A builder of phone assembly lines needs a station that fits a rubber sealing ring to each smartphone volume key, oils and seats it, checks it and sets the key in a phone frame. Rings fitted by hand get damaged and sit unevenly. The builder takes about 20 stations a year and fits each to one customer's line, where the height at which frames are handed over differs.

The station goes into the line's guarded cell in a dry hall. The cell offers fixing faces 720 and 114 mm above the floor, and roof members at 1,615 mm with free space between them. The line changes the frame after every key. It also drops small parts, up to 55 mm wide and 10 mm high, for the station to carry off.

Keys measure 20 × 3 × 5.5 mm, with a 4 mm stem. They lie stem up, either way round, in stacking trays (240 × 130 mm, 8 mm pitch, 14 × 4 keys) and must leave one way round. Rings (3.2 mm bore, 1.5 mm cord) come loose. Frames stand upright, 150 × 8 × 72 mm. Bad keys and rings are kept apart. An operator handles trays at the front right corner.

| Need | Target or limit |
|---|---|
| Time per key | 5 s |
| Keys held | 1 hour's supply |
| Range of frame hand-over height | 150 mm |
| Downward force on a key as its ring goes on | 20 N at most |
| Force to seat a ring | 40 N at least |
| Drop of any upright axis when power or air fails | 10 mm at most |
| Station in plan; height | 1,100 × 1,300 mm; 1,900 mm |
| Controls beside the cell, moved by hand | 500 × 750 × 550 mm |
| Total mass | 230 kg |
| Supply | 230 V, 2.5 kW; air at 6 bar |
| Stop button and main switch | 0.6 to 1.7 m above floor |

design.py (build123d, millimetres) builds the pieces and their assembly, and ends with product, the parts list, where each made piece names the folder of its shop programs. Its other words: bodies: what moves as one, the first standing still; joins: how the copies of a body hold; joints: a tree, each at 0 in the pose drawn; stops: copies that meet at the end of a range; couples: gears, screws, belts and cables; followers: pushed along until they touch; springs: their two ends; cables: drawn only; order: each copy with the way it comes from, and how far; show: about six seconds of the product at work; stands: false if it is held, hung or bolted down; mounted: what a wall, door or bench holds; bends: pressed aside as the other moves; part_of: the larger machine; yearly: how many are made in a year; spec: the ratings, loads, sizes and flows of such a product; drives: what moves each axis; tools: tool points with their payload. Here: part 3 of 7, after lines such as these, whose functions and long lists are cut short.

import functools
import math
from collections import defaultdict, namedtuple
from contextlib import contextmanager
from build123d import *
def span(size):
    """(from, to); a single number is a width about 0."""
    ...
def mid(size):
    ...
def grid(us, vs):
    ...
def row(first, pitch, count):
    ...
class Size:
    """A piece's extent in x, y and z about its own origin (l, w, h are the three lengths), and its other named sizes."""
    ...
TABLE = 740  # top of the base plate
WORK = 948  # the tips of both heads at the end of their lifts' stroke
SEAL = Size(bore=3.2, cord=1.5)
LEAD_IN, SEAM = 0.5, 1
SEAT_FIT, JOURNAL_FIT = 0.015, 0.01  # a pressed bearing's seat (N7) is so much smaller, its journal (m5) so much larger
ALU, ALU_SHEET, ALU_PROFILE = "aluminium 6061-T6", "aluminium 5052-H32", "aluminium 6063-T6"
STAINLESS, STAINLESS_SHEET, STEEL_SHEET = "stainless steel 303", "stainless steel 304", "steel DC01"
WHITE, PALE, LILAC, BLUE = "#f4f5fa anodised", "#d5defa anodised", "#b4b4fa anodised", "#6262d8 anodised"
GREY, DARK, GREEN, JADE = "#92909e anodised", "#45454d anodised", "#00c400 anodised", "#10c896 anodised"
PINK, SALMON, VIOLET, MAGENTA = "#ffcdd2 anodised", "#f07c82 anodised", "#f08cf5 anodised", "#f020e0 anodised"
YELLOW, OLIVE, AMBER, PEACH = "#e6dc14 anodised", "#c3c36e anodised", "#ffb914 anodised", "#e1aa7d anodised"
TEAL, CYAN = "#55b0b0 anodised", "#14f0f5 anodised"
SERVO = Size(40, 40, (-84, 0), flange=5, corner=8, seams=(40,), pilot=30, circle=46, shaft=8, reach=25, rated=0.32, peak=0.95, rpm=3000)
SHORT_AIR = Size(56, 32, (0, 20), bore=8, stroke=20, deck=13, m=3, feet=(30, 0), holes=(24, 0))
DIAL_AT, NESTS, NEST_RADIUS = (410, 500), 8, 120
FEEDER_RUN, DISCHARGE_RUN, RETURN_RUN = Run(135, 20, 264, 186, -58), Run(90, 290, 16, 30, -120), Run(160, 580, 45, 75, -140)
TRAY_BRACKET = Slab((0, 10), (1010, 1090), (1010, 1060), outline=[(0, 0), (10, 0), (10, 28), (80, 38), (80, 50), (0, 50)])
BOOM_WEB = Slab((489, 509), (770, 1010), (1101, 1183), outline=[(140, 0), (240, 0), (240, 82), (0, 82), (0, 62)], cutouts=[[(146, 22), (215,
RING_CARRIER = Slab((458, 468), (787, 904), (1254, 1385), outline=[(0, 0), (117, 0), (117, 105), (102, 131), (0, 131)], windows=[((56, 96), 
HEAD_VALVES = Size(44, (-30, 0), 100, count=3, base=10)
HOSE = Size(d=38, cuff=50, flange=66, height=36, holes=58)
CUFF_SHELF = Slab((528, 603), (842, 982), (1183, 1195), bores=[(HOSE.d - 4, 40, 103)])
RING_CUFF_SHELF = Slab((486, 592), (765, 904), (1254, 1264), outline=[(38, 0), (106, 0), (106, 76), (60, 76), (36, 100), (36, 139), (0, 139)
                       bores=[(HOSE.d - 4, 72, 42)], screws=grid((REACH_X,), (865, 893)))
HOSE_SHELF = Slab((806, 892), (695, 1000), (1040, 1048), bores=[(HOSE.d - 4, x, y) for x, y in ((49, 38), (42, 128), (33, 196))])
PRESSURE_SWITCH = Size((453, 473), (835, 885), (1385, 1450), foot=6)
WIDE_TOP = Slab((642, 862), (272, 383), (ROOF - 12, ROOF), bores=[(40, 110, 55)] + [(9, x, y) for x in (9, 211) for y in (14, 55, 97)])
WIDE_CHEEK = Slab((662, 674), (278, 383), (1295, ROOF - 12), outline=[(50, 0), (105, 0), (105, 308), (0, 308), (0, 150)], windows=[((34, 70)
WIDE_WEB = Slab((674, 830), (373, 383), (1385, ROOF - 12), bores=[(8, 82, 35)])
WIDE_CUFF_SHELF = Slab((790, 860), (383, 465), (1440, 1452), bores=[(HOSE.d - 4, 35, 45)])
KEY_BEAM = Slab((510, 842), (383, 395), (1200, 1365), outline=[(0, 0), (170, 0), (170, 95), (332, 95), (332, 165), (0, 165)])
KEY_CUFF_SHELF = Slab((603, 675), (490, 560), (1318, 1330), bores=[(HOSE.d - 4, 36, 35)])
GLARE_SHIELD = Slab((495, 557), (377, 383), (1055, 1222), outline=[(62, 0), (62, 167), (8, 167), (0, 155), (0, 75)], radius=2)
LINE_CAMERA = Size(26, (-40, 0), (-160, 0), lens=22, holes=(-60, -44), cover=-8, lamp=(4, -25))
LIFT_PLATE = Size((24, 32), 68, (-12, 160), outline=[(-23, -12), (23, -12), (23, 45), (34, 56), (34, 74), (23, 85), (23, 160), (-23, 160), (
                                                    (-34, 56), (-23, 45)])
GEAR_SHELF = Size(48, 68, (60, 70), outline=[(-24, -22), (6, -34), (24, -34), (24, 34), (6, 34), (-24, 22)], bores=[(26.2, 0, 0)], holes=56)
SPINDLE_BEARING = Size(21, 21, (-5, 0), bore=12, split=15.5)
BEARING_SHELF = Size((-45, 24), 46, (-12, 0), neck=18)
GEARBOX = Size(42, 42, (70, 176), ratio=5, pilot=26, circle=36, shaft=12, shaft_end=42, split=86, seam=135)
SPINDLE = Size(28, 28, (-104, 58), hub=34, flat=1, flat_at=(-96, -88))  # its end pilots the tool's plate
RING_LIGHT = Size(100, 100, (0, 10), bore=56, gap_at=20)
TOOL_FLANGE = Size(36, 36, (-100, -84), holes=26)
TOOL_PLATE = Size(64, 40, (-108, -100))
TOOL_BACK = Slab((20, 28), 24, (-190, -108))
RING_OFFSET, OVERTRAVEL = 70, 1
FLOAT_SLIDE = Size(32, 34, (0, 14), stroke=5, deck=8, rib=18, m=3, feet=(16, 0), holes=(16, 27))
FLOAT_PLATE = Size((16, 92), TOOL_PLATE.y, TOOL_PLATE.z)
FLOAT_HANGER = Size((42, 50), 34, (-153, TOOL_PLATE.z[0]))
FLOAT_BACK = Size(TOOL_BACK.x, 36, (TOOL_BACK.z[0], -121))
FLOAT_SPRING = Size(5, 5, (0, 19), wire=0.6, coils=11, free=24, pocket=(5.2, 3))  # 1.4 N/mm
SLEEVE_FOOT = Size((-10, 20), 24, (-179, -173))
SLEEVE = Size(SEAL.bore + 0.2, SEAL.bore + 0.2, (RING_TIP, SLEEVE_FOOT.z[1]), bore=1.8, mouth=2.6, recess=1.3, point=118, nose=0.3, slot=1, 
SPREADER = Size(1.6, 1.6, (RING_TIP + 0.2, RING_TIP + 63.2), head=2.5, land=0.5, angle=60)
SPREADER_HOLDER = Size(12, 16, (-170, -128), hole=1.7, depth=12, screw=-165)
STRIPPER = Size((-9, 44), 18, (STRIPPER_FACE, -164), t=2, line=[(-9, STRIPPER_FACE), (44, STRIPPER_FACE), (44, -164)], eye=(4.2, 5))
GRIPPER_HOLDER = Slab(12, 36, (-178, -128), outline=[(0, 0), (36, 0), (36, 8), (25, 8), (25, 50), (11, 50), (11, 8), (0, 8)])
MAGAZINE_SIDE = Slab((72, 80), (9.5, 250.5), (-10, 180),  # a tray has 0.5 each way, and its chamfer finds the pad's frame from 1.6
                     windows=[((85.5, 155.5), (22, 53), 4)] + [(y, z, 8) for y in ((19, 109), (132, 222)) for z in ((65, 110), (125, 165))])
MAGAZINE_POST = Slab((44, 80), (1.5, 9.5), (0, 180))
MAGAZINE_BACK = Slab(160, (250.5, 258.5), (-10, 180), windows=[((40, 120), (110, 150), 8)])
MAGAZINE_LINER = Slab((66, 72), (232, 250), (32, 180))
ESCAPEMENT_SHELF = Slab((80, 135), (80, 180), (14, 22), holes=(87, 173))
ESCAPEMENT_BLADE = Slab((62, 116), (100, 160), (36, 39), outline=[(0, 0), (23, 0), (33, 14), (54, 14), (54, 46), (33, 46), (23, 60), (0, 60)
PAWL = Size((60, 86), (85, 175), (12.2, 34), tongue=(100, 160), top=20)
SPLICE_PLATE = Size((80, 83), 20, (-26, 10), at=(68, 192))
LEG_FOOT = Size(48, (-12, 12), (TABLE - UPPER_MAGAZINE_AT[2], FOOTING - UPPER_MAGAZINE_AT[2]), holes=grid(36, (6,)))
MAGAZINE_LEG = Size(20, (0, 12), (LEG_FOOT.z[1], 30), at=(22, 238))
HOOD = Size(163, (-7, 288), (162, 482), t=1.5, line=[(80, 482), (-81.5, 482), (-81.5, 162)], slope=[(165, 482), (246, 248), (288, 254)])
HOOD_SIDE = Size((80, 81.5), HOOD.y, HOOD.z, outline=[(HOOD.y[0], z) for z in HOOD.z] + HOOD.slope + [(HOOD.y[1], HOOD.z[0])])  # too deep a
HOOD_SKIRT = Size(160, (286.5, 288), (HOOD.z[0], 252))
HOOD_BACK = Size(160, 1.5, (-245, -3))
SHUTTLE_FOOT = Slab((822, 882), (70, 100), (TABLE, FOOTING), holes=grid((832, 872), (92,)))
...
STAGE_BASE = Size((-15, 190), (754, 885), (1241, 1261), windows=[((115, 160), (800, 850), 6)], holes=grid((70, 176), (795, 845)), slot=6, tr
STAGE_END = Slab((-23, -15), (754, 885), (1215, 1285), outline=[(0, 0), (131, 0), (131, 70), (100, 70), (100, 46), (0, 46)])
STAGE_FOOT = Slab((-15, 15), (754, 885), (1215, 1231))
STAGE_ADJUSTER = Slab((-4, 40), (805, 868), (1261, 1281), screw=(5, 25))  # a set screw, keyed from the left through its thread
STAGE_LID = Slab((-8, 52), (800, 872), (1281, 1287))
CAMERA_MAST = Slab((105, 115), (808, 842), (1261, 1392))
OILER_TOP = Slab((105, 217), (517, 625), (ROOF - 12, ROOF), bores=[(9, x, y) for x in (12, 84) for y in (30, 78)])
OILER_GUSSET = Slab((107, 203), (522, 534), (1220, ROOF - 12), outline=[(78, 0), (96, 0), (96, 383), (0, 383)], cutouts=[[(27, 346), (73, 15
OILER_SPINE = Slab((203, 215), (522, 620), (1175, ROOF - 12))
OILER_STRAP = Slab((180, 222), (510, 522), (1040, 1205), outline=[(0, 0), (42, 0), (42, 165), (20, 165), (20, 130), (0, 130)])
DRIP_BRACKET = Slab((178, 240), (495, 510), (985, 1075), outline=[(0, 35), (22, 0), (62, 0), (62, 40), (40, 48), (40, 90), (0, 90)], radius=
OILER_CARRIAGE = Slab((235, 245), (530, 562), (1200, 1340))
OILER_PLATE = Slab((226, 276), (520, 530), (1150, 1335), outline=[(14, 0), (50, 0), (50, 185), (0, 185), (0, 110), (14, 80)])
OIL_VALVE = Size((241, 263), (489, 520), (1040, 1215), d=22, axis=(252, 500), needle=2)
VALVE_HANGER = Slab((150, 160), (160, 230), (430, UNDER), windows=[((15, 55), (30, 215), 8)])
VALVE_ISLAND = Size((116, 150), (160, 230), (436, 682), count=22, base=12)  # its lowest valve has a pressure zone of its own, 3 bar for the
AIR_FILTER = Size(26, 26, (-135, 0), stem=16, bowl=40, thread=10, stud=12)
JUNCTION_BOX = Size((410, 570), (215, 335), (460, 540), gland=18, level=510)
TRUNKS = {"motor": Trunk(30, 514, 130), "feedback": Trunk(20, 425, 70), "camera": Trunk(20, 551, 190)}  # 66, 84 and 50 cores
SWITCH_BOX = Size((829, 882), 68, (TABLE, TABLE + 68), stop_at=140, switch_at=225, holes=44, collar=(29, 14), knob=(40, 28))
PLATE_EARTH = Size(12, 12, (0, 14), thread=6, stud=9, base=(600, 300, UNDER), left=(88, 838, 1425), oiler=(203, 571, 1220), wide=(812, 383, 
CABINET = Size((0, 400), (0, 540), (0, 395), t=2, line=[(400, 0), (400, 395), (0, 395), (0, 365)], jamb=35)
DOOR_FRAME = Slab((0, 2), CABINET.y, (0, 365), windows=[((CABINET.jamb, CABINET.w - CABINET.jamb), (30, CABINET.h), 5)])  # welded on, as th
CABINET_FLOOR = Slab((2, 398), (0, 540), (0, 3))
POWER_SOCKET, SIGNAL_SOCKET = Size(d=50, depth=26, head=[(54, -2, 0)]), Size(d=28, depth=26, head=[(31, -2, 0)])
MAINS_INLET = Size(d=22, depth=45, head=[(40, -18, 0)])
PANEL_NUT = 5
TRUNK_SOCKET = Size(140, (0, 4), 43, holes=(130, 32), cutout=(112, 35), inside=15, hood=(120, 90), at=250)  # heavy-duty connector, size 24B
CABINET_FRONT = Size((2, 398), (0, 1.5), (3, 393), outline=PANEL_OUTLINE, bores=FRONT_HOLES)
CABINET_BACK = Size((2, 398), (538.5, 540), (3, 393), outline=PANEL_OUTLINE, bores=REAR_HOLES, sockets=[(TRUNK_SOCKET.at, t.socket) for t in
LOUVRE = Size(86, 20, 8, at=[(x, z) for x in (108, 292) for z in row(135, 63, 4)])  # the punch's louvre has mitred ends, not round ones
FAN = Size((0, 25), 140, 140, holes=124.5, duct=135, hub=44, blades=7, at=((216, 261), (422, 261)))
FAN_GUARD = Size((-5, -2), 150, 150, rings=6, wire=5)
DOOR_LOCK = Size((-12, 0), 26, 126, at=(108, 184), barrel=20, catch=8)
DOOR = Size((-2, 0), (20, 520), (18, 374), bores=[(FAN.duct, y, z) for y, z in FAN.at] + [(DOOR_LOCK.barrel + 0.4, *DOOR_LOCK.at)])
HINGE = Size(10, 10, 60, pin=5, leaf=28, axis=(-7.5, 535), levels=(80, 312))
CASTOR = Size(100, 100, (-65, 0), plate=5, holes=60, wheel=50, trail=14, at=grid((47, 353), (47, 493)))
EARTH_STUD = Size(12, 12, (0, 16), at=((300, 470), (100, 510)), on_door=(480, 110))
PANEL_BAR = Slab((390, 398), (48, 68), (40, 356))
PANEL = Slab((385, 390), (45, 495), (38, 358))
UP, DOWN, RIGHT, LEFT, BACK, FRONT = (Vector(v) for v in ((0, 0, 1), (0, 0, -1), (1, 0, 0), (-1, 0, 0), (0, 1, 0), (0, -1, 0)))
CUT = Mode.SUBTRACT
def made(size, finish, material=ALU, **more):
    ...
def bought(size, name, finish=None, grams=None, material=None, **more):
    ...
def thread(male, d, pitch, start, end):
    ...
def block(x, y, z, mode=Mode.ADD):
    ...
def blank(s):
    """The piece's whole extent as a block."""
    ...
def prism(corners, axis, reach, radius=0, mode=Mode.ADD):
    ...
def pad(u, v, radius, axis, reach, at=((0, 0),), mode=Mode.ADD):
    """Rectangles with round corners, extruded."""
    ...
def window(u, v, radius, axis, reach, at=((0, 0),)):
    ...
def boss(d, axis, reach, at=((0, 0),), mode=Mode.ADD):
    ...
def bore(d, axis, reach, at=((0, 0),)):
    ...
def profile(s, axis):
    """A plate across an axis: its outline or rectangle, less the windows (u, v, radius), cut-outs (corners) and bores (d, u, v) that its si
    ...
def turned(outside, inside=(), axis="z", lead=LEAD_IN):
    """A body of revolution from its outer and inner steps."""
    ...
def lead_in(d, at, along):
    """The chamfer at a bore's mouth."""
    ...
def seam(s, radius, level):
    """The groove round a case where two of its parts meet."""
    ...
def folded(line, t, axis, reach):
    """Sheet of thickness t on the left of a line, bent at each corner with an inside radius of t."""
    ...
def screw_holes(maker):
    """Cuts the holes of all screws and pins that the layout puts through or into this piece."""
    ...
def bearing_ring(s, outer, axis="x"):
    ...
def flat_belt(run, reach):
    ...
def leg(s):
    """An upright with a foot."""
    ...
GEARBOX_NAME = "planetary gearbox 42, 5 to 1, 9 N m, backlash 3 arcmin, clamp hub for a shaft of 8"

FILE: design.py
@made(TOOL_PLATE, WHITE)
def make_tool_plate():
    with BuildPart() as part:
        blank(TOOL_PLATE)
        bore(SPINDLE_BEARING.bore, "z", TOOL_PLATE.z)
        lead_in(SPINDLE_BEARING.bore, (0, 0, TOOL_PLATE.z[1]), DOWN)
        screw_holes(make_tool_plate)
    return part.part


@made(TOOL_BACK, VIOLET)
def make_tool_back():
    with BuildPart() as part:
        blank(TOOL_BACK)
        screw_holes(make_tool_back)
    return part.part


@made(TRAY_BRACKET, PALE)
def make_tray_bracket():
    with BuildPart() as part:
        profile(TRAY_BRACKET, "x")
        screw_holes(make_tray_bracket)
    return part.part


@made(BOOM_WEB, DARK)
def make_boom_web():
    with BuildPart() as part:
        profile(BOOM_WEB, "x")
        screw_holes(make_boom_web)
    return part.part

@made(RING_CARRIER, PALE)
def make_ring_carrier():
    with BuildPart() as part:
        profile(RING_CARRIER, "x")
        screw_holes(make_ring_carrier)
    return part.part


@made(CUFF_SHELF, YELLOW)
def make_cuff_shelf():
    with BuildPart() as part:
        profile(CUFF_SHELF, "z")
        screw_holes(make_cuff_shelf)
    return part.part


@made(RING_CUFF_SHELF, YELLOW)
def make_ring_cuff_shelf():
    with BuildPart() as part:
        profile(RING_CUFF_SHELF, "z")
        screw_holes(make_ring_cuff_shelf)
    return part.part


@made(HOSE_SHELF, YELLOW)
def make_hose_shelf():
    with BuildPart() as part:
        profile(HOSE_SHELF, "z")
        screw_holes(make_hose_shelf)
    return part.part


@made(WIDE_TOP, WHITE)
def make_wide_top():
    with BuildPart() as part:
        profile(WIDE_TOP, "z")
        screw_holes(make_wide_top)
    return part.part


@made(WIDE_CUFF_SHELF, PALE)
def make_wide_cuff_shelf():
    with BuildPart() as part:
        profile(WIDE_CUFF_SHELF, "z")
        screw_holes(make_wide_cuff_shelf)
    return part.part


@made(WIDE_CHEEK, PALE)
def make_wide_cheek():
    with BuildPart() as part:
        profile(WIDE_CHEEK, "x")
        screw_holes(make_wide_cheek)
    return part.part


@made(WIDE_WEB, PALE)
def make_wide_web():
    with BuildPart() as part:
        profile(WIDE_WEB, "y")
        screw_holes(make_wide_web)
    return part.part


@made(KEY_BEAM, PALE)
def make_key_beam():
    with BuildPart() as part:
        profile(KEY_BEAM, "y")
        screw_holes(make_key_beam)
    return part.part


@made(KEY_CUFF_SHELF, WHITE)
def make_key_cuff_shelf():
    with BuildPart() as part:
        profile(KEY_CUFF_SHELF, "z")
        screw_holes(make_key_cuff_shelf)
    return part.part


@made(GLARE_SHIELD, PEACH)
def make_glare_shield():
    with BuildPart() as part:
        profile(GLARE_SHIELD, "y")
        screw_holes(make_glare_shield)
    return part.part


@made(GEAR_SHELF, DARK)
def make_gear_shelf():
    with BuildPart() as part:
        profile(GEAR_SHELF, "z")
        screw_holes(make_gear_shelf)
    return part.part


@made(LIFT_PLATE, PALE)
def make_lift_plate():
    with BuildPart() as part:
        profile(LIFT_PLATE, "x")
        screw_holes(make_lift_plate)
    return part.part


@made(GRIPPER_HOLDER, PALE)
def make_gripper_holder():
    with BuildPart() as part:
        profile(GRIPPER_HOLDER, "x")
        screw_holes(make_gripper_holder)
    return part.part


@bought(Size(HOSE.flange, HOSE.flange, (0, HOSE.height)), "flanged conduit cuff for hose 38", "#8c8c94 plastic", 45, "PA6")
def make_hose_cuff():
    s = HOSE
    with BuildPart() as part:
        turned([(s.flange, 0, 5), (s.cuff - 4, 5, 20), (s.cuff, 20, s.height)], [(s.d - 4, 0, 10), (s.d + 0.4, 10, s.height)])
        screw_holes(make_hose_cuff)
    return part.part


@bought(HEAD_VALVES, "manifold with three solenoid valves 5/2, 24 V 0.4 W", "#78d278 plastic", 190, "PBT")
def make_head_valves():
    s = HEAD_VALVES
    with BuildPart() as part:
        block(s.x, (-s.base, 0), s.z)
        pad(s.l / s.count - 1.5, s.h - 24, 2, "y", s.y, [(x, 0) for x in row(-s.l / s.count, s.l / s.count, s.count)])
        screw_holes(make_head_valves)
    return part.part


@bought(PRESSURE_SWITCH, "pressure switch with two flow controls, 24 V", "black plastic", 40, "PBT")
def make_pressure_switch():
    s, z0 = PRESSURE_SWITCH, PRESSURE_SWITCH.z[0]
    with BuildPart() as part:
        block(s.x, s.y, (z0, z0 + s.foot))
        pad(s.x, (s.y[0] + 12, s.y[1] - 12), 3, "z", (z0, mid(s.z)))
        boss(10, "z", s.z, grid((mid(s.x),), (mid(s.y) - 6, mid(s.y) + 6)))
        screw_holes(make_pressure_switch)
    return part.part


@bought(LINE_CAMERA, "inspection camera 12 MP with lens 8 mm in a housing, 24 V 4 W", "#f07c82 paint", 320, "aluminium")
def make_housed_camera():
    s = LINE_CAMERA
    with BuildPart() as part:
        pad(s.x, s.y, 2, "z", s.z)
        bore(s.lens, "z", (s.z[0], s.z[0] + 4), [(0, mid(s.y))])
        seam(s, 2, s.cover)
        bore(s.lamp[0], "x", (s.x[0], s.x[0] + SEAM), [(mid(s.y), s.lamp[1])])
        screw_holes(make_housed_camera)
    return part.part


@made(BEARING_SHELF, DARK)
def make_bearing_shelf():
    with BuildPart() as part:
        blank(BEARING_SHELF)
        bore(BEARING_SHELF.neck, "z", BEARING_SHELF.z)
        bore(SPINDLE_BEARING.l - SEAT_FIT, "z", SPINDLE_BEARING.z)
        lead_in(SPINDLE_BEARING.l, (0, 0, 0), DOWN)
        screw_holes(make_bearing_shelf)
    return part.part


@bought(SPINDLE_BEARING, "deep groove ball bearing 6801-2RS, 12 x 21 x 5", "bright steel", 4, "bearing steel")
def make_spindle_bearing_outer():
    return bearing_ring(SPINDLE_BEARING, True, "z")


@bought(SPINDLE_BEARING, "deep groove ball bearing 6801-2RS, 12 x 21 x 5", "bright steel", 2, "bearing steel")
def make_spindle_bearing_inner():
    return bearing_ring(SPINDLE_BEARING, False, "z")


@bought(GEARBOX, GEARBOX_NAME, "#9694a0 paint", 420, "aluminium")
def make_gearbox():
    s, (z0, z1) = GEARBOX, GEARBOX.z
    with BuildPart() as part:
        pad(s.x, s.y, 3, "z", (z1 - 40, z1))
        pad(s.x, s.y, 10, "z", s.z)
        seam(s, 10, s.seam)
        boss(s.pilot, "z", (z0 - 3, z0))
        bore(s.shaft + 0.1, "z", (z0 - 3, z1))
        bore(SERVO.pilot, "z", (z1 - 3, z1))
        screw_holes(make_gearbox)
    return part.part


@bought(GEARBOX, GEARBOX_NAME, "bright steel", 50, "steel")
def make_gearbox_input():
    s = GEARBOX
    with BuildPart() as part:
        turned([(s.shaft, s.split + 0.2, s.z[1] - 4)])
        bore(SERVO.shaft, "z", (s.z[1] - SERVO.reach - 1, s.z[1]))
    return part.part


@bought(GEARBOX, GEARBOX_NAME, "bright steel", 38, "steel")
def make_gearbox_output():
    s = GEARBOX
    with BuildPart() as part:
        turned([(s.shaft, s.shaft_end, s.split)])
        block((-s.shaft, SPINDLE.flat - s.shaft / 2), s.shaft, (s.shaft_end, SPINDLE.z[1]), CUT)
    return part.part


@made(SPINDLE, "bright steel", STAINLESS)
def make_spindle():
    s, d = SPINDLE, SPINDLE_BEARING.bore
    with BuildPart() as part:
        turned([(d - 0.03, s.z[0], SPINDLE_BEARING.z[0] - 1), (d + JOURNAL_FIT, SPINDLE_BEARING.z[0] - 1, 0), (d + 3, 0, s.hub), (s.l, s.hub, s.z[1])])
        bore(GEARBOX.shaft, "z", (GEARBOX.shaft_end - 1, s.z[1]))
        lead_in(GEARBOX.shaft, (0, 0, s.z[1]), DOWN)
        block((-d, s.flat - d / 2), d, s.flat_at, CUT)
        screw_holes(make_spindle)
    return part.part


@bought(RING_LIGHT, "open LED ring light 100, 24 V 5 W", "#f5f00a paint", 95, "aluminium")
def make_ring_light():
    s = RING_LIGHT
    with BuildPart() as part:
        turned([(s.l, *s.z)], [(s.bore, *s.z)], lead=1)
        block((s.gap_at, s.l), s.y, s.z, CUT)
        screw_holes(make_ring_light)
    return part.part


@made(TOOL_FLANGE, DARK)
def make_tool_flange():
    with BuildPart() as part:
        turned([(TOOL_FLANGE.l, *TOOL_FLANGE.z)], [(SPINDLE_BEARING.bore, *TOOL_FLANGE.z)])
        screw_holes(make_tool_flange)
    return part.part


FLOAT_SLIDE_NAME = "miniature ball slide 34 x 32 with end stops, stroke 5"


@bought(FLOAT_SLIDE, FLOAT_SLIDE_NAME, "#c8cde0 paint", 26, "aluminium")
def make_float_slide():
    s = FLOAT_SLIDE
    with BuildPart() as part:
        block(s.x, s.y, (0, s.deck - 0.5))
        block(s.rib, s.w / 2, (0, s.deck + 2))
        screw_holes(make_float_slide)
    return part.part


@bought(FLOAT_SLIDE, FLOAT_SLIDE_NAME, "#c4c6d4 paint", 18, "aluminium")
def make_float_table():
    s = FLOAT_SLIDE
    with BuildPart() as part:
        block(s.x, s.y, (s.deck, s.h))
        block((-s.rib / 2 - s.stroke, s.rib / 2), s.w / 2 + 0.1, (s.deck, s.deck + 2.05), CUT)
        screw_holes(make_float_table)
    return part.part


@made(FLOAT_PLATE, WHITE)
def make_float_plate():
    (z0, z1), (d, depth) = FLOAT_PLATE.z, FLOAT_SPRING.pocket
    with BuildPart() as part:
        blank(FLOAT_PLATE)
        bore(SPINDLE_BEARING.bore, "z", (z0, z1), [(RING_OFFSET, 0)])
        lead_in(SPINDLE_BEARING.bore, (RING_OFFSET, 0, z1), DOWN)
        bore(d, "z", (z0, z0 + depth), [(mid(FLOAT_BACK.x), 0)])
        screw_holes(make_float_plate)
    return part.part


@made(FLOAT_HANGER, PALE)
def make_float_hanger():
    with BuildPart() as part:
        blank(FLOAT_HANGER)
        screw_holes(make_float_hanger)
    return part.part


@made(FLOAT_BACK, VIOLET)
def make_float_back():
    top, (d, depth) = FLOAT_BACK.z[1], FLOAT_SPRING.pocket
    with BuildPart() as part:
        blank(FLOAT_BACK)
        bore(d, "z", (top - depth, top), [(mid(FLOAT_BACK.x), 0)])
        screw_holes(make_float_back)
    return part.part


@made(FLOAT_SPRING, "bright steel", "spring steel")
def make_float_spring():
    s = FLOAT_SPRING
    with BuildPart() as part:
        turned([(s.l, *s.z)], [(s.l - 2 * s.wire, *s.z)], lead=0)
    return part.part


@made(SLEEVE_FOOT, PALE)
def make_sleeve_foot():
    with BuildPart() as part:
        blank(SLEEVE_FOOT)
        bore(SLEEVE.l + 0.05, "z", SLEEVE_FOOT.z)
        screw_holes(make_sleeve_foot)
    return part.part


def taper(wide, narrow, angle, level, mode=Mode.ADD):
    with Locations((0, 0, level)):
        Cone(wide / 2, narrow / 2, (wide - narrow) / 2 / math.tan(math.radians(angle / 2)), align=(Align.CENTER, Align.CENTER, Align.MIN), mode=mode)


@made(SLEEVE, "bright steel", STAINLESS_SHEET, flexible=True)
def make_pickup_sleeve():
    s, (z0, z1) = SLEEVE, SLEEVE.z
    with BuildPart() as part:
        turned([(SEAL.bore, z0), (s.l, z0 + s.nose, z1)], [(s.mouth, z0, z0 + s.recess), (s.bore, z0 + s.recess, z1)], lead=0)
        taper(s.mouth, s.bore - 0.2, s.point, z0 + s.recess, CUT)
        block(s.l, s.slot, (z0, s.slot_end), CUT)  # parts the prongs
        bore(s.slot, "x", s.x, [(0, s.slot_end)])
    return part.part


@bought(SPREADER, "hardened ejector pin DIN 1530 D, 1.6 x 63", "ground steel", 1, "tool steel")
def make_spreader():
    s, z0 = SPREADER, SPREADER.z[0]
    with BuildPart() as part:
        turned([(s.head, z0, z0 + s.land), (s.l, z0 + s.land, s.z[1])], lead=0)
        taper(s.head, s.l, s.angle, z0 + s.land)
    return part.part


@made(SPREADER_HOLDER, PALE)
def make_spreader_holder():
    s = SPREADER_HOLDER
    with BuildPart() as part:
        blank(s)
        bore(s.hole, "z", (s.z[0], s.z[0] + s.depth))
        screw_holes(make_spreader_holder)
    return part.part


@made(STRIPPER, "bright steel", STAINLESS_SHEET)
def make_stripper():
    s, z0 = STRIPPER, STRIPPER.z[0]
    with BuildPart() as part:
        folded(s.line, s.t, "y", s.y)
        window(*s.eye, 2, "z", (z0, z0 + s.t))
        screw_holes(make_stripper)
    return part.part


# ---- Magazines, shuttle and return conveyor
HOOD_PAINT, GUARD_PAINT = "#f5969a paint", "#fa8c94 paint"


@made(MAGAZINE_POST, BLUE)
def make_magazine_post():
    with BuildPart() as part:
        blank(MAGAZINE_POST)
        screw_holes(make_magazine_post)
    return part.part


@made(SPLICE_PLATE, GREY)
def make_splice_plate():
    with BuildPart() as part:
        blank(SPLICE_PLATE)
        screw_holes(make_splice_plate)
    return part.part


@made(MAGAZINE_LINER, YELLOW)
def make_magazine_liner():
    with BuildPart() as part:
        blank(MAGAZINE_LINER)
        screw_holes(make_magazine_liner)
    return part.part


@made(ESCAPEMENT_SHELF, SALMON)
def make_escapement_shelf():
    with BuildPart() as part:
        blank(ESCAPEMENT_SHELF)
        screw_holes(make_escapement_shelf)
    return part.part


@made(MAGAZINE_LEG, GREY)
def make_magazine_leg():
    with BuildPart() as part:
        blank(MAGAZINE_LEG)
        screw_holes(make_magazine_leg)
    return part.part


@made(LEG_FOOT, GREY)
def make_leg_foot():
    with BuildPart() as part:
        blank(LEG_FOOT)
        screw_holes(make_leg_foot)
    return part.part


@made(SHUTTLE_FOOT, GREY)
def make_shuttle_foot():
    with BuildPart() as part:
        blank(SHUTTLE_FOOT)
        screw_holes(make_shuttle_foot)
    return part.part


@made(SHUTTLE_GIRDER, GREY)
def make_shuttle_girder():
    with BuildPart() as part:
        blank(SHUTTLE_GIRDER)
        screw_holes(make_shuttle_girder)
    return part.part


@made(SHUTTLE_LEG, GREY)
def make_shuttle_leg():
    with BuildPart() as part:
        blank(SHUTTLE_LEG)
        screw_holes(make_shuttle_leg)
    return part.part


@made(PAD_HANGER, GREY)
def make_pad_hanger():
    with BuildPart() as part:
        blank(PAD_HANGER)
        screw_holes(make_pad_hanger)
    return part.part


@made(PAD_RISER, PALE)
def make_pad_riser():
    with BuildPart() as part:
        blank(PAD_RISER)
        screw_holes(make_pad_riser)
    return part.part


@made(RETURN_GUIDE, WHITE)
def make_return_guide():
    with BuildPart() as part:
        blank(RETURN_GUIDE)
        screw_holes(make_return_guide)
    return part.part


@made(GUARD_BAR, GREY)
def make_guard_bar():
    with BuildPart() as part:
        blank(GUARD_BAR)
        screw_holes(make_guard_bar)
    return part.part


@made(RETURN_TIE, WHITE)
def make_return_tie():
    with BuildPart() as part:
        blank(RETURN_TIE)
        screw_holes(make_return_tie)
    return part.part


@made(RETURN_WALL, GREY)
def make_return_wall():
    with BuildPart() as part:
        blank(RETURN_WALL)
        screw_holes(make_return_wall)
    return part.part


@made(RETURN_BED, WHITE)
def make_return_bed():
    with BuildPart() as part:
        blank(RETURN_BED)
        screw_holes(make_return_bed)
    return part.part


@made(STACKER_RISER, VIOLET)
def make_stacker_riser():
    with BuildPart() as part:
        blank(STACKER_RISER)
        screw_holes(make_stacker_riser)
    return part.part


@made(STACKER_PAD, WHITE)
def make_stacker_pad():
    with BuildPart() as part:
        blank(STACKER_PAD)
        screw_holes(make_stacker_pad)
    return part.part


@made(HOOD_SIDE, HOOD_PAINT, STEEL_SHEET)
def make_hood_side():
    with BuildPart() as part:
        profile(HOOD_SIDE, "x")
        screw_holes(make_hood_side)
    return part.part


@made(HOOD_SKIRT, HOOD_PAINT, STEEL_SHEET)
def make_hood_skirt():
    with BuildPart() as part:
        profile(HOOD_SKIRT, "y")
    return part.part


@made(MAGAZINE_SIDE, TEAL)
def make_magazine_side():
    with BuildPart() as part:
        profile(MAGAZINE_SIDE, "x")
        screw_holes(make_magazine_side)
    return part.part


@made(MAGAZINE_BACK, TEAL)
def make_magazine_back():
    with BuildPart() as part:
        profile(MAGAZINE_BACK, "y")
        screw_holes(make_magazine_back)
    return part.part


@made(ESCAPEMENT_BLADE, VIOLET)
def make_escapement_blade():
    with BuildPart() as part:
        profile(ESCAPEMENT_BLADE, "z")
        screw_holes(make_escapement_blade)
    return part.part


@made(SHUTTLE_END, GREY)
def make_shuttle_end():
    with BuildPart() as part:
        profile(SHUTTLE_END, "y")
        screw_holes(make_shuttle_end)
    return part.part


@made(SHUTTLE_ARM, PALE)
def make_shuttle_arm():
    with BuildPart() as part:
        profile(SHUTTLE_ARM, "z")
        screw_holes(make_shuttle_arm)
    return part.part


@made(SHUTTLE_PAD, DARK)
def make_shuttle_pad():
    with BuildPart() as part:
        profile(SHUTTLE_PAD, "z")
        screw_holes(make_shuttle_pad)
    return part.part


@made(PAD_FRAME, YELLOW)
def make_pad_frame():
    with BuildPart() as part:
        profile(PAD_FRAME, "z")
        screw_holes(make_pad_frame)
    return part.part


@made(GUARD_CHEEK, GUARD_PAINT, STEEL_SHEET)
def make_guard_cheek():
    with BuildPart() as part:
        profile(GUARD_CHEEK, "x")
    return part.part


@made(RETURN_SIDE, GREY)
def make_return_side():
    with BuildPart() as part:
        profile(RETURN_SIDE, "y")
        screw_holes(make_return_side)
    return part.part


@made(RETURN_STOP, SALMON)
def make_return_stop():
    with BuildPart() as part:
        profile(RETURN_STOP, "x")
        screw_holes(make_return_stop)
    return part.part


@bought(PAWL, "one-way stacking latch, sprung, 60 wide", "#c8cde0 paint", 45, "aluminium")
def make_stacking_latch():
    s = PAWL
    with BuildPart() as part:
        block((MAGAZINE_SIDE.x[1], s.x[1]), s.y, s.z)
        prism([(s.x[0], s.top), (s.x[0], s.top - 1), (MAGAZINE_SIDE.x[0], s.z[0]), (s.x[1], s.z[0]), (s.x[1], s.top)], "y", s.tongue)
        screw_holes(make_stacking_latch)
    return part.part


@made(HOOD, HOOD_PAINT, STEEL_SHEET)
def make_hood():
    s, z1 = HOOD, HOOD.z[1]
    with BuildPart() as part:
        folded(s.line, s.t, "y", s.y)
        prism([s.slope[0], (s.slope[0][0], z1 - 2 * s.t - 1), *s.slope[1:], (s.y[1], z1)], "x", s.x, mode=CUT)
        screw_holes(make_hood)
    return part.part


@made(HOOD_BACK, HOOD_PAINT, STEEL_SHEET)
def make_hood_back():
    with BuildPart() as part:
        blank(HOOD_BACK)
    return part.part


@bought(REEL, "spring reel 130 for a ribbon of two air tubes and a sensor lead, 0.6 m", "#f0eecd plastic", 420, "ABS")
def make_hose_reel():
    s, (x0, x1), axis = REEL, REEL.x, [(mid(REEL.y), mid(REEL.z))]
    with BuildPart() as part:
        boss(s.w, "x", s.x, axis)
        bore(s.w - 30, "x", (x0, x0 + 5), axis)
        boss(s.hub, "x", (x0, x1 + 4), axis)
        block((x1 + 4, x1 + 16), s.foot, (TABLE, mid(s.z) + s.hub / 2))
        screw_holes(make_hose_reel)
    return part.part


@made(REEL_GUARD, GUARD_PAINT, STEEL_SHEET)
def make_reel_guard():
    s, front = REEL_GUARD, REEL_GUARD.y[0]
    with BuildPart() as part:
        folded(s.line, s.t, "x", s.x)
        window(*s.window, 14, "y", (front, front + s.t))
        screw_holes(make_reel_guard)
    return part.part


@bought(Size(), "endless elastic flat belt, antistatic polyurethane, 22 x 1.5 x 1160", "#0ac80a rubber", 46, "polyurethane rubber")
def make_return_belt():
    with BuildPart() as part:
        flat_belt(RETURN_RUN, tuple(RETURN_BELT_LINE + y for y in span(RETURN_BELT_WIDTH)))
    return part.part


@made(RETURN_LEG, JADE)
def make_return_leg():
    with BuildPart() as part:
        leg(RETURN_LEG)
        screw_holes(make_return_leg)
    return part.part


ELEVATOR_NAME = "guided rodless air cylinder 16 x 600, with stroke adjusters and reed switches"


@bought(ELEVATOR, ELEVATOR_NAME, "#eef0fa paint", 1150, "aluminium")
def make_elevator_cylinder():
    s, c = ELEVATOR, ELEVATOR_CARRIAGE
    with BuildPart() as part:
        blank(s)
        with Locations((0, mid(s.y), 0)):
            block((s.x[0], c.x[1] + 0.05), c.tongue + 0.1, (c.z[0] - s.stroke - 2, c.z[1] + 2), CUT)
        screw_holes(make_elevator_cylinder)
    return part.part


@bought(ELEVATOR_CARRIAGE, ELEVATOR_NAME, "#c4c6d4 paint", 110, "aluminium")
def make_elevator_carriage():
    s = ELEVATOR_CARRIAGE
    with BuildPart() as part:
        block((s.x[0], ELEVATOR.x[0] - 0.5), s.y, s.z)
        with Locations((0, mid(s.y), 0)):
            block(s.x, s.tongue, s.z)
        screw_holes(make_elevator_carriage)
    return part.part


@made(ELEVATOR_BRACKET, GREY)
def make_elevator_bracket():
    with BuildPart() as part:
        profile(ELEVATOR_BRACKET, "x")
        screw_holes(make_elevator_bracket)
    return part.part


@made(ELEVATOR_RISER, GREY)
def make_elevator_riser():
    with BuildPart() as part:
        blank(ELEVATOR_RISER)
        screw_holes(make_elevator_riser)
    return part.part


@made(ELEVATOR_ARM, DARK)
def make_elevator_arm():
    with BuildPart() as part:
        profile(ELEVATOR_ARM, "z")
        screw_holes(make_elevator_arm)
    return part.part


@bought(TRAY_CUP, "vacuum cup 10 on a stem sprung by 3, M5", "black plastic", 9, "brass", threads=[thread(True, TRAY_CUP.thread, 0.8, (0, 0, 0), (0, 0, TRAY_CUP.stud))])
def make_tray_cup():
    s, z0 = TRAY_CUP, TRAY_CUP.z[0]
    with BuildPart() as part:
        turned([(s.l, z0, z0 + s.lip), (s.stem, z0 + s.lip, 0), (s.thread, 0, s.stud)])
    return part.part


# ---- Front station, hangers and air supply
@made(UNLOADER_POST, WHITE)
def make_unloader_post():
    with BuildPart() as part:
        blank(UNLOADER_POST)
        screw_holes(make_unloader_post)
    return part.part


@made(UNLOADER_LINK, VIOLET)
def make_unloader_link():
    with BuildPart() as part:
        blank(UNLOADER_LINK)
        screw_holes(make_unloader_link)
    return part.part


@made(UNLOADER_BACK, TEAL)
def make_unloader_back():
    with BuildPart() as part:
        blank(UNLOADER_BACK)
        screw_holes(make_unloader_back)
    return part.part


@made(UNLOADER_SHELF, WHITE)
def make_unloader_shelf():
    with BuildPart() as part:
        blank(UNLOADER_SHELF)
        screw_holes(make_unloader_shelf)
    return part.part


@made(SWING_MAST, PALE)
def make_swing_mast():
    with BuildPart() as part:
        blank(SWING_MAST)
        screw_holes(make_swing_mast)
    return part.part


@made(BIN_SHELF, SALMON)
def make_bin_shelf():
    with BuildPart() as part:
        blank(BIN_SHELF)
        screw_holes(make_bin_shelf)
    return part.part


@made(COLUMN_WEB, GREY)
def make_column_web():
    with BuildPart() as part:
        blank(COLUMN_WEB)
        screw_holes(make_column_web)
    return part.part


@made(COLUMN_SHELF, WHITE)
def make_column_shelf():
    with BuildPart() as part:
        blank(COLUMN_SHELF)
        screw_holes(make_column_shelf)
    return part.part


@made(COLUMN_FOOT, GREY)
def make_column_foot():
    with BuildPart() as part:
        profile(COLUMN_FOOT, "z")
        screw_holes(make_column_foot)
    return part.part


@made(CLAMP_FOOT, GREY)
def make_clamp_foot():
    with BuildPart() as part:
        blank(CLAMP_FOOT)
        screw_holes(make_clamp_foot)
    return part.part


@made(POST_FOOT, PALE)
def make_post_foot():
    with BuildPart() as part:
        blank(POST_FOOT)
        screw_holes(make_post_foot)
    return part.part


@made(CAMERA_BRACKET, PALE)
def make_camera_bracket():
    with BuildPart() as part:
        blank(CAMERA_BRACKET)
        screw_holes(make_camera_bracket)
    return part.part


@made(CAMERA_MAST, CYAN)
def make_camera_mast():
    with BuildPart() as part:
        blank(CAMERA_MAST)
        screw_holes(make_camera_mast)
    return part.part


@made(STAGE_FOOT, PALE)
def make_stage_foot():
    with BuildPart() as part:
        blank(STAGE_FOOT)
        screw_holes(make_stage_foot)
    return part.part


@made(TRANSFER_HANGER, VIOLET)
def make_transfer_hanger():
    with BuildPart() as part:
        blank(TRANSFER_HANGER)
        screw_holes(make_transfer_hanger)
    return part.part


@made(HOLDER_BACK, OLIVE)
def make_holder_back():
    with BuildPart() as part:
        blank(HOLDER_BACK)
        screw_holes(make_holder_back)
    return part.part


@made(HOLDER_LEDGE, WHITE)
def make_holder_ledge():
    with BuildPart() as part:
        blank(HOLDER_LEDGE)
        screw_holes(make_holder_ledge)
    return part.part


@made(COMB_BAR, DARK)
def make_comb_bar():
    with BuildPart() as part:
        blank(COMB_BAR)
        screw_holes(make_comb_bar)
    return part.part


@made(GUIDE_BAR, WHITE)
def make_guide_bar():
    with BuildPart() as part:
        blank(GUIDE_BAR)
        screw_holes(make_guide_bar)
    return part.part

@made(GUIDE_STOP, JADE)
def make_guide_stop():
    with BuildPart() as part:
        blank(GUIDE_STOP)
        screw_holes(make_guide_stop)
    return part.part


@made(LEFT_SPINE, PALE)
def make_left_spine():
    with BuildPart() as part:
        blank(LEFT_SPINE)
        screw_holes(make_left_spine)
    return part.part


@made(STAGE_ADJUSTER, MAGENTA)
def make_stage_adjuster():
    with BuildPart() as part:
        blank(STAGE_ADJUSTER)
        screw_holes(make_stage_adjuster)
    return part.part


@made(STAGE_LID, PINK)
def make_stage_lid():
    with BuildPart() as part:
        blank(STAGE_LID)
        screw_holes(make_stage_lid)
    return part.part


@made(OILER_SPINE, PALE)
def make_oiler_spine():
    with BuildPart() as part:
        blank(OILER_SPINE)
        screw_holes(make_oiler_spine)
    return part.part


@made(OILER_CARRIAGE, CYAN)
def make_oiler_carriage():
    with BuildPart() as part:
        blank(OILER_CARRIAGE)
        screw_holes(make_oiler_carriage)
    return part.part


@made(HOLDER_SIDE, OLIVE)
def make_holder_side():
    with BuildPart() as part:
        profile(HOLDER_SIDE, "x")
        screw_holes(make_holder_side)
    return part.part


@made(CLAMP_PUSHER, GREY)
def make_clamp_pusher():
    with BuildPart() as part:
        profile(CLAMP_PUSHER, "z")
        screw_holes(make_clamp_pusher)
    return part.part


@made(SWING_ARM, PALE)
def make_swing_arm():
    with BuildPart() as part:
        profile(SWING_ARM, "z")
        screw_holes(make_swing_arm)
    return part.part


@made(COLUMN_PLATE, GREY)
def make_column_plate():
    with BuildPart() as part:
        profile(COLUMN_PLATE, "y")
        screw_holes(make_column_plate)
    return part.part


@made(COLUMN_TOP, WHITE)
def make_column_top():
    with BuildPart() as part:
        profile(COLUMN_TOP, "z")
        screw_holes(make_column_top)
    return part.part


@made(TRANSFER_DECK, VIOLET)
def make_transfer_deck():
    with BuildPart() as part:
        profile(TRANSFER_DECK, "z")
        screw_holes(make_transfer_deck)
    return part.part


@made(TRANSFER_BRIDGE, WHITE)
def make_transfer_bridge():
    with BuildPart() as part:
        profile(TRANSFER_BRIDGE, "z")
        screw_holes(make_transfer_bridge)
    return part.part


@made(TRANSFER_ARM, SALMON)
def make_transfer_arm():
    with BuildPart() as part:
        profile(TRANSFER_ARM, "x")
        screw_holes(make_transfer_arm)
    return part.part


@made(HOLDER_FRONT, OLIVE)
def make_holder_front():
    with BuildPart() as part:
        profile(HOLDER_FRONT, "y")
        screw_holes(make_holder_front)
    return part.part


@made(CLAMP_PLATE, GREY)
def make_clamp_plate():
    with BuildPart() as part:
        profile(CLAMP_PLATE, "y")
        screw_holes(make_clamp_plate)
    return part.part


@made(BIN_LEG, SALMON)
def make_bin_leg():
    with BuildPart() as part:
        profile(BIN_LEG, "x")
        screw_holes(make_bin_leg)
    return part.part


@made(CAMERA_POST, PALE)
def make_camera_post():
    with BuildPart() as part:
        profile(CAMERA_POST, "x")
        screw_holes(make_camera_post)
    return part.part


@made(CAMERA_BRACE, SALMON)
def make_camera_brace():
    with BuildPart() as part:
        profile(CAMERA_BRACE, "y")
        screw_holes(make_camera_brace)
    return part.part


@made(CAMERA_DECK, WHITE)
def make_camera_deck():
    with BuildPart() as part:
        profile(CAMERA_DECK, "z")
        screw_holes(make_camera_deck)
    return part.part


@made(LEFT_TOP, WHITE)
def make_left_top():
    with BuildPart() as part:
        profile(LEFT_TOP, "z")
        screw_holes(make_left_top)
    return part.part


@made(LEFT_GUSSET, LILAC)
def make_left_gusset():
    with BuildPart() as part:
        profile(LEFT_GUSSET, "y")
        screw_holes(make_left_gusset)
    return part.part


@made(LEFT_BRACE, SALMON)
def make_left_brace():
    with BuildPart() as part:
        profile(LEFT_BRACE, "y")
        screw_holes(make_left_brace)
    return part.part


@made(STAGE_TOP, PINK)
def make_stage_top():
    with BuildPart() as part:
        profile(STAGE_TOP, "z")
        screw_holes(make_stage_top)
    return part.part


@made(STAGE_MIDDLE, SALMON)
def make_stage_middle():
    with BuildPart() as part:
        profile(STAGE_MIDDLE, "z")
        screw_holes(make_stage_middle)
    return part.part


@made(STAGE_LOWER, VIOLET)
def make_stage_lower():
    with BuildPart() as part:
        profile(STAGE_LOWER, "z")
        screw_holes(make_stage_lower)
    return part.part


@made(STAGE_BASE, PALE)
def make_stage_base():
    with BuildPart() as part:
        profile(STAGE_BASE, "z")
        with BuildSketch(Plane.XY.offset(STAGE_BASE.z[0])):
            with Locations(*STAGE_BASE.holes):
                SlotCenterToCenter(STAGE_BASE.travel, STAGE_BASE.slot)
        extrude(amount=STAGE_BASE.h, mode=CUT)
        screw_holes(make_stage_base)
    return part.part


@made(STAGE_END, PALE)
def make_stage_end():
    with BuildPart() as part:
        profile(STAGE_END, "x")
        screw_holes(make_stage_end)
    return part.part


@made(OILER_TOP, WHITE)
def make_oiler_top():
    with BuildPart() as part:
        profile(OILER_TOP, "z")
        screw_holes(make_oiler_top)
    return part.part


@made(OILER_GUSSET, PALE)
def make_oiler_gusset():
    with BuildPart() as part:
        profile(OILER_GUSSET, "y")
        screw_holes(make_oiler_gusset)
    return part.part


@made(OILER_STRAP, YELLOW)
def make_oiler_strap():
    with BuildPart() as part:
        profile(OILER_STRAP, "y")
        screw_holes(make_oiler_strap)
    return part.part


@made(DRIP_BRACKET, VIOLET)
def make_drip_bracket():
    with BuildPart() as part:
        profile(DRIP_BRACKET, "y")
        screw_holes(make_drip_bracket)
    return part.part


@made(OILER_PLATE, BLUE)
def make_oiler_plate():
    with BuildPart() as part:
        profile(OILER_PLATE, "y")
        screw_holes(make_oiler_plate)
    return part.part


@made(VALVE_HANGER, PALE)
def make_valve_hanger():
    with BuildPart() as part:
        profile(VALVE_HANGER, "x")
        screw_holes(make_valve_hanger)
    return part.part


@made(COMB, SALMON)
def make_comb():
    s = COMB
    with BuildPart() as part:
        blank(s)
        window(s.gap, 2 * s.depth, 2, "z", (0, s.h), [(x, 0) for x in row((s.l - s.pitch * (s.teeth - 1)) / 2, s.pitch, s.teeth)])
        screw_holes(make_comb)
    return part.part


@bought(HANDLE, "bow handle 100 x 35 of rod 8, tapped M4", "white paint", 22, "aluminium")
def make_bow_handle():
    s, (x0, x1), (y0, y1) = HANDLE, HANDLE.x, HANDLE.y
    with BuildPart() as part:
        with BuildLine() as bow:
            FilletPolyline((x0, y1), (x0, y0), (x1, y0), (x1, y1), radius=s.bend)
        with BuildSketch(Plane((x0, y1, 0), z_dir=FRONT)):
            Circle(s.h / 2)
        sweep(path=bow.line)
        screw_holes(make_bow_handle)
    return part.part


@made(BIN, "#f5be8c plastic", "PA12")
def make_reject_bin():
    s, (y0, y1) = BIN, (y - BIN.y[0] for y in BIN_SHELF.y)
    with BuildPart() as part:
        blank(s)
        window((s.wall, s.l - s.wall), (s.wall, s.w - s.wall), 3, "z", (s.lip + s.wall, s.h))
        block((0, s.l), (y0 - s.play, y1 + s.play), (0, s.lip), CUT)
    return part.part


SWING_ROTARY_NAME = "electric rotary table, stepper motor 1.5 A with absolute encoder and worm gear 18 to 1, 0.9 N m"


@bought(SWING_ROTARY, SWING_ROTARY_NAME, "#eef0fa paint", 470, "aluminium")
def make_swing_rotary():
    s = SWING_ROTARY
    with BuildPart() as part:
        pad(s.x, s.y, 3, "z", s.z)
        bore(20.1, "z", (mid(s.z), s.h))
        screw_holes(make_swing_rotary)
    return part.part


@bought(SWING_ROTARY, SWING_ROTARY_NAME, "bright steel", 70, "aluminium")
def make_swing_table():
    s = SWING_ROTARY
    with BuildPart() as part:
        turned([(20, mid(s.z) + 0.1, s.h + 0.1), (s.table, s.h + 0.1, s.top)])
        screw_holes(make_swing_table)
    return part.part


@made(SWING_FLANGE, PALE)
def make_swing_flange():
    with BuildPart() as part:
        boss(SWING_FLANGE.l, "z", SWING_FLANGE.z)
        screw_holes(make_swing_flange)
    return part.part


@bought(CAMERA, "GigE camera 5 MP with C-mount lens 16 mm, 24 V 3 W", "#dcdce6 paint", 150, "aluminium")
def make_camera():
    s = CAMERA
    with BuildPart() as part:
        pad(s.y, s.z, 3, "x", s.body)
        boss(s.lens, "x", s.x)
        boss(12, "x", (s.x[0] - 14, s.x[0]))  # socket
        screw_holes(make_camera)
    return part.part


@bought(DOME_LIGHT, "flat LED ring light 110 with a clamp for the lens, 24 V 6 W", "#69696e paint", 210, "aluminium")
def make_lens_light():
    with BuildPart() as part:
        turned([(DOME_LIGHT.w, *DOME_LIGHT.x)], [(CAMERA.lens, *DOME_LIGHT.x)], "x", 1.5)
    return part.part


@bought(SUCTION_CUP, "vacuum cup 3 on a stem sprung by 3, M5", "#e69696 plastic", 12, "brass", threads=[thread(True, SUCTION_CUP.thread, 0.8, (0, 0, 0), (0, 0, SUCTION_CUP.stud))])
def make_suction_cup():
    s = SUCTION_CUP
    with BuildPart() as part:
        turned([(s.l, s.z[0], s.z[0] + 5), (s.stem, s.z[0] + 5, 0), (s.thread, 0, s.stud)])
    return part.part


@bought(OIL_VALVE, "oil dispensing valve with 30 ml barrel and bent needle, 24 V 2 W", "#ecd8e2 plastic", 140, "PP")
def make_oil_valve():
    s, (z0, z1) = OIL_VALVE, OIL_VALVE.z
    nozzle, tip = Vector(*s.axis, z0 + 2), Vector(DIAL_AT[0] - NEST_RADIUS, DIAL_AT[1], WORK + SHORT_AIR.stroke + 2)
    with BuildPart() as part:
        boss(s.d, "z", (z0 + 20, z1), [s.axis])
        boss(s.d + 3, "z", (z0 + 70, z0 + 78), [s.axis])
        boss(s.d / 2, "z", (z0, z1 + 10), [s.axis])
        block((s.x[0] + 3, s.x[1] - 3), (s.axis[1], s.y[1]), (z1 - 60, z1))
        with Locations(Plane(nozzle, z_dir=tip - nozzle)):
            Cylinder(s.needle / 2, (tip - nozzle).length, align=(Align.CENTER, Align.CENTER, Align.MIN))
        screw_holes(make_oil_valve)
    return part.part


@bought(VALVE_ISLAND, "valve island, 18 solenoid valves 5/2 in two pressure zones, three ejectors and a dump valve, 24 V 10 W", "#1e281e plastic", 1020, "PBT")
def make_valve_island():
    s, pitch = VALVE_ISLAND, (VALVE_ISLAND.h - 24) / VALVE_ISLAND.count
    with BuildPart() as part:
        block((s.x[1] - s.base, s.x[1]), s.y, s.z)
        pad(s.y, pitch - 1, 1.5, "x", s.x, [(0, z) for z in row(s.z[0] + 12 + pitch / 2, pitch, s.count)])
        screw_holes(make_valve_island)
    return part.part


@bought(AIR_FILTER, "in-line air filter with regulator, M10 stud", "#d2d2dc paint", 75, "aluminium", threads=[thread(True, AIR_FILTER.thread, 1.5, (0, 0, 0), (0, 0, AIR_FILTER.stud))])
def make_air_filter():
    s = AIR_FILTER
    with BuildPart() as part:
        turned([(s.l, s.z[0], s.z[0] + s.bowl), (s.stem, s.z[0] + s.bowl, 0), (s.thread, 0, s.stud)])
    return part.part


@bought(JUNCTION_BOX, "junction box with remote I/O, earth bar, screened partitions and three trunk glands", "#3c3c44 paint", 1100, "aluminium")
def make_junction_box():
    s = JUNCTION_BOX
    with BuildPart() as part:
        pad(s.x, s.y, 6, "z", s.z)
        for trunk in TRUNKS.values():
            boss(trunk.d + 8, "y", (mid(s.y), s.y[1] + s.gland), [(trunk.gland, s.level)])
        screw_holes(make_junction_box)
    return part.part


def switch_box():
    s = SWITCH_BOX
    pad(s.y, s.z, 5, "x", s.x)
    boss(s.collar[0], "x", (s.x[1], s.x[1] + s.collar[1]), [(0, mid(s.z))])


@bought(SWITCH_BOX, "emergency stop button in a box 68 x 68, two NC contacts, 24 V 3 A, with a socket for the guard switches", "red plastic", 190, "PC")
def make_stop_station():
    s = SWITCH_BOX
    with BuildPart() as part:
        switch_box()
        boss(s.knob[0], "x", (s.x[1] + s.collar[1], s.x[1] + s.knob[1]), [(0, mid(s.z))])
        screw_holes(make_stop_station)
    return part.part


@bought(SWITCH_BOX, "lockable main switch in a box 68 x 68 with mains inlet, two poles, 230 V 20 A", "yellow plastic", 230, "PC")
def make_main_switch():
    s = SWITCH_BOX
    with BuildPart() as part:
        switch_box()
        pad(10, s.knob[0], 3, "x", (s.x[1] + s.collar[1], s.x[1] + s.knob[1]), [(0, mid(s.z))])
        screw_holes(make_main_switch)
    return part.part


@bought(PLATE_EARTH, "screw-in earth stud M6 with toothed washer, nut and ring terminal", "copper", 10, "brass",
        threads=[thread(True, PLATE_EARTH.thread, 1, (0, 0, 0), (0, 0, -PLATE_EARTH.stud))])
def make_plate_earth_stud():
    s = PLATE_EARTH
    with BuildPart() as part:
        turned([(s.thread, -s.stud, 0), (s.l, 0, s.h / 2), (s.thread, s.h / 2, s.h)])
    return part.part


# ---- Cabinet
CABINET_PAINT = "#c4c2cc paint"
FAN_NAME, CASTOR_NAME = "axial fan 140 x 140 x 25, 24 V 4 W, 155 m3/h", "twin-wheel castor 50 with plate and brake, 40 kg"
HINGE_NAME, LOCK_NAME = "weld-on lift-off hinge 10 x 60", "flat swing-handle cabinet lock with cam"


@made(CABINET, CABINET_PAINT, STEEL_SHEET)
def make_cabinet_shell():
    with BuildPart() as part:
        folded(CABINET.line, CABINET.t, "y", CABINET.y)
    return part.part


def louvre(x, z, face):
    """The room under a louvre's hood, which opens downward and stands on the plane y = face."""
    s = LOUVRE
    foot = Wire.make_polygon([(x + a * s.l / 2, face, z + b * s.w / 2) for a, b in ((-1, -1), (1, -1), (1, 1), (-1, 1))])
    crest = Wire.make_polygon([(x + a * (s.l / 2 - s.h), face - s.h, z - s.w / 2 + b) for a, b in ((-1, 0), (1, 0), (1, 0.02), (-1, 0.02))])
    return Solid.make_loft([foot, crest], ruled=True)


@made(CABINET_FRONT, CABINET_PAINT, STEEL_SHEET)
def make_cabinet_front():
    with BuildPart() as part:
        profile(CABINET_FRONT, "y")
        add([louvre(x, z, 0.15) for x, z in LOUVRE.at])
        add([louvre(x, z, CABINET_FRONT.w) for x, z in LOUVRE.at], mode=CUT)
    return part.part


@made(CABINET_FLOOR, CABINET_PAINT, STEEL_SHEET)
def make_cabinet_floor():
    with BuildPart() as part:
        blank(CABINET_FLOOR)
        screw_holes(make_cabinet_floor)
    return part.part


@made(PANEL, WHITE, ALU_SHEET)
def make_panel():
    with BuildPart() as part:
        blank(PANEL)
        screw_holes(make_panel)
    return part.part


@made(CABINET_BACK, CABINET_PAINT, STEEL_SHEET)
def make_cabinet_back():
    with BuildPart() as part:
        profile(CABINET_BACK, "y")
        window(*TRUNK_SOCKET.cutout, 2, "y", CABINET_BACK.y, CABINET_BACK.sockets)
        screw_holes(make_cabinet_back)
    return part.part


@made(DOOR_FRAME, CABINET_PAINT, STEEL_SHEET)
def make_door_frame():
    with BuildPart() as part:
        profile(DOOR_FRAME, "x")
    return part.part


@made(DOOR, CABINET_PAINT, STEEL_SHEET)
def make_door():
    with BuildPart() as part:
        profile(DOOR, "x")
        screw_holes(make_door)
    return part.part


@made(PANEL_BAR, CABINET_PAINT, "mild steel S235")
def make_panel_bar():
    with BuildPart() as part:
        blank(PANEL_BAR)
        screw_holes(make_panel_bar)
    return part.part


@bought(FAN, FAN_NAME, "black plastic", 130, "PBT")
def make_fan_frame():
    s = FAN
    with BuildPart() as part:
        pad(s.y, s.z, 7, "x", s.x)
        bore(s.duct, "x", s.x)
        boss(s.hub, "x", (s.l - 4, s.l))
        block((s.l - 4, s.l), s.w, 5)
        block((s.l - 4, s.l), 5, s.h)
        screw_holes(make_fan_frame)
    return part.part


@bought(FAN, FAN_NAME, "black plastic", 50, "PBT")
def make_fan_rotor():
    s = FAN
    with BuildPart() as part:
        boss(s.hub, "x", (2, s.l - 4))
        with Locations(*[Rot(360 * k / s.blades, 0, 0) * Pos(11, 0, 40) * Rot(0, 0, 28) for k in range(s.blades)]):
            Box(1.5, 30, 48)
    return part.part


@bought(FAN_GUARD, "finger guard for a fan of 140", "black plastic", 35, "PA6")
def make_fan_guard():
    s = FAN_GUARD
    with BuildPart() as part:
        for k in range(s.rings):
            boss(s.w * (1 - k / (s.rings + 1)), "x", s.x)
            bore(s.w * (1 - k / (s.rings + 1)) - 2 * s.wire, "x", s.x)
        with Locations(*[Pos(mid(s.x), 0, 0) * Rot(a, 0, 0) for a in (45, -45)]):
            Box(s.l, FAN.holes * math.sqrt(2), s.wire)
        boss(12, "x", s.x, grid(FAN.holes, FAN.holes))
        screw_holes(make_fan_guard)
    return part.part


@bought(DOOR_LOCK, LOCK_NAME, "chrome", 150, "zinc")
def make_door_lock():
    s = DOOR_LOCK
    with BuildPart() as part:
        pad(s.y, s.z, 8, "x", (s.x[0] + 4, DOOR.x[0]))
        pad(s.w - 10, s.h - 24, 5, "x", (s.x[0], DOOR.x[0]))
        boss(s.barrel, "x", (DOOR.x[0], CABINET.t))
        bore(8.1, "x", (DOOR.x[0] - 3, CABINET.t))
        screw_holes(make_door_lock)
    return part.part


@bought(DOOR_LOCK, LOCK_NAME, "zinc steel", 35, "steel")
def make_door_cam():
    reach = DOOR_LOCK.at[0] - CABINET.jamb + DOOR_LOCK.catch
    with BuildPart() as part:
        pad((-reach, 9), 18, 4, "x", (CABINET.t + 0.05, CABINET.t + 3))
        boss(8, "x", (DOOR.x[0] - 2.9, CABINET.t + 1))
    return part.part


@bought(HINGE, HINGE_NAME, "zinc steel", 20, "steel")
def make_hinge_pin_half():
    with BuildPart() as part:
        turned([(HINGE.l, HINGE.z[0], 0), (HINGE.pin, 0, HINGE.h / 3)])
        block((0, -HINGE.axis[0]), HINGE.pin, (HINGE.z[0] + 1, -1))
    return part.part


@bought(HINGE, HINGE_NAME, "zinc steel", 15, "steel")
def make_hinge_socket_half():
    with BuildPart() as part:
        turned([(HINGE.l, 0.05, HINGE.z[1])])
        block((HINGE.pin / 2, DOOR.x[0] - HINGE.axis[0]), (-HINGE.leaf, 0), (1, HINGE.z[1]))
        bore(HINGE.pin + 0.1, "z", (0, HINGE.h / 3 + 1))
    return part.part


@bought(CASTOR, CASTOR_NAME, "#c3c8e6 paint", 110, "zinc")
def make_castor_fork():
    s, axle = CASTOR, [(-CASTOR.trail, CASTOR.z[0] + CASTOR.wheel / 2)]
    with BuildPart() as part:
        pad(s.x, s.y, 5, "z", (-s.plate, 0))
        boss(24, "z", (-13, 0))
        block(14, (-s.trail, 12), (-45, -10))
        boss(s.wheel - 4, "x", 14, axle)
        bore(8.1, "x", 14, axle)
        block((-36, 0), 12, (-13, -9))  # brake lever, at the side
        block((-36, -32), 12, (-40, -9))
        block((-50, -32), 12, (-40, -36))
        screw_holes(make_castor_fork)
    return part.part


@bought(CASTOR, CASTOR_NAME, "#d7dcf5 plastic", 60, "PA6")
def make_castor_wheels():
    with BuildPart() as part:
        turned([(CASTOR.wheel, -22, -7.2), (8, -7.2, 7.2), (CASTOR.wheel, 7.2, 22)], axis="x", lead=1.5)
    return part.part


@bought(EARTH_STUD, "weld-on earth stud M6 x 16 with nut and ring terminal", "copper", 8, "steel")
def make_earth_stud():
    with BuildPart() as part:
        turned([(EARTH_STUD.l, 0, 8), (6, 8, EARTH_STUD.h)])
    return part.part


def panel_thread(male, s):
    return [thread(male, s.d, 1.5, (0, CABINET_FRONT.w * (not male), 0), (0, s.depth if male else CABINET_FRONT.w + PANEL_NUT, 0))]


def panel_fitting(s):
    """A head before the panel, and a threaded barrel through it."""
    turned([*s.head, (s.d, 0, s.depth)], axis="y")


def panel_nut(s):
    reach = CABINET_FRONT.w, CABINET_FRONT.w + PANEL_NUT
    turned([(s.d + 9, *reach)], [(s.d, *reach)], "y")


@bought(POWER_SOCKET, "keyed round panel socket M50, 230 V 16 A, with cap", "white plastic", 130, "aluminium", threads=panel_thread(True, POWER_SOCKET))
def make_power_socket():
    with BuildPart() as part:
        panel_fitting(POWER_SOCKET)
    return part.part


@bought(SIGNAL_SOCKET, "keyed round panel socket M28 for signals, with cap", "white plastic", 40, "aluminium", threads=panel_thread(True, SIGNAL_SOCKET))
def make_signal_socket():
    with BuildPart() as part:
        panel_fitting(SIGNAL_SOCKET)
    return part.part


@bought(MAINS_INLET, "mains inlet M22 with locking plug, 230 V 20 A", "black plastic", 45, "PA6", threads=panel_thread(True, MAINS_INLET))
def make_mains_inlet():
    with BuildPart() as part:
        panel_fitting(MAINS_INLET)
    return part.part


@bought(POWER_SOCKET, "knurled panel ring M50 x 1.5", "nickel", 30, "brass", threads=panel_thread(False, POWER_SOCKET))
def make_large_panel_ring():
    with BuildPart() as part:
        panel_nut(POWER_SOCKET)
    return part.part
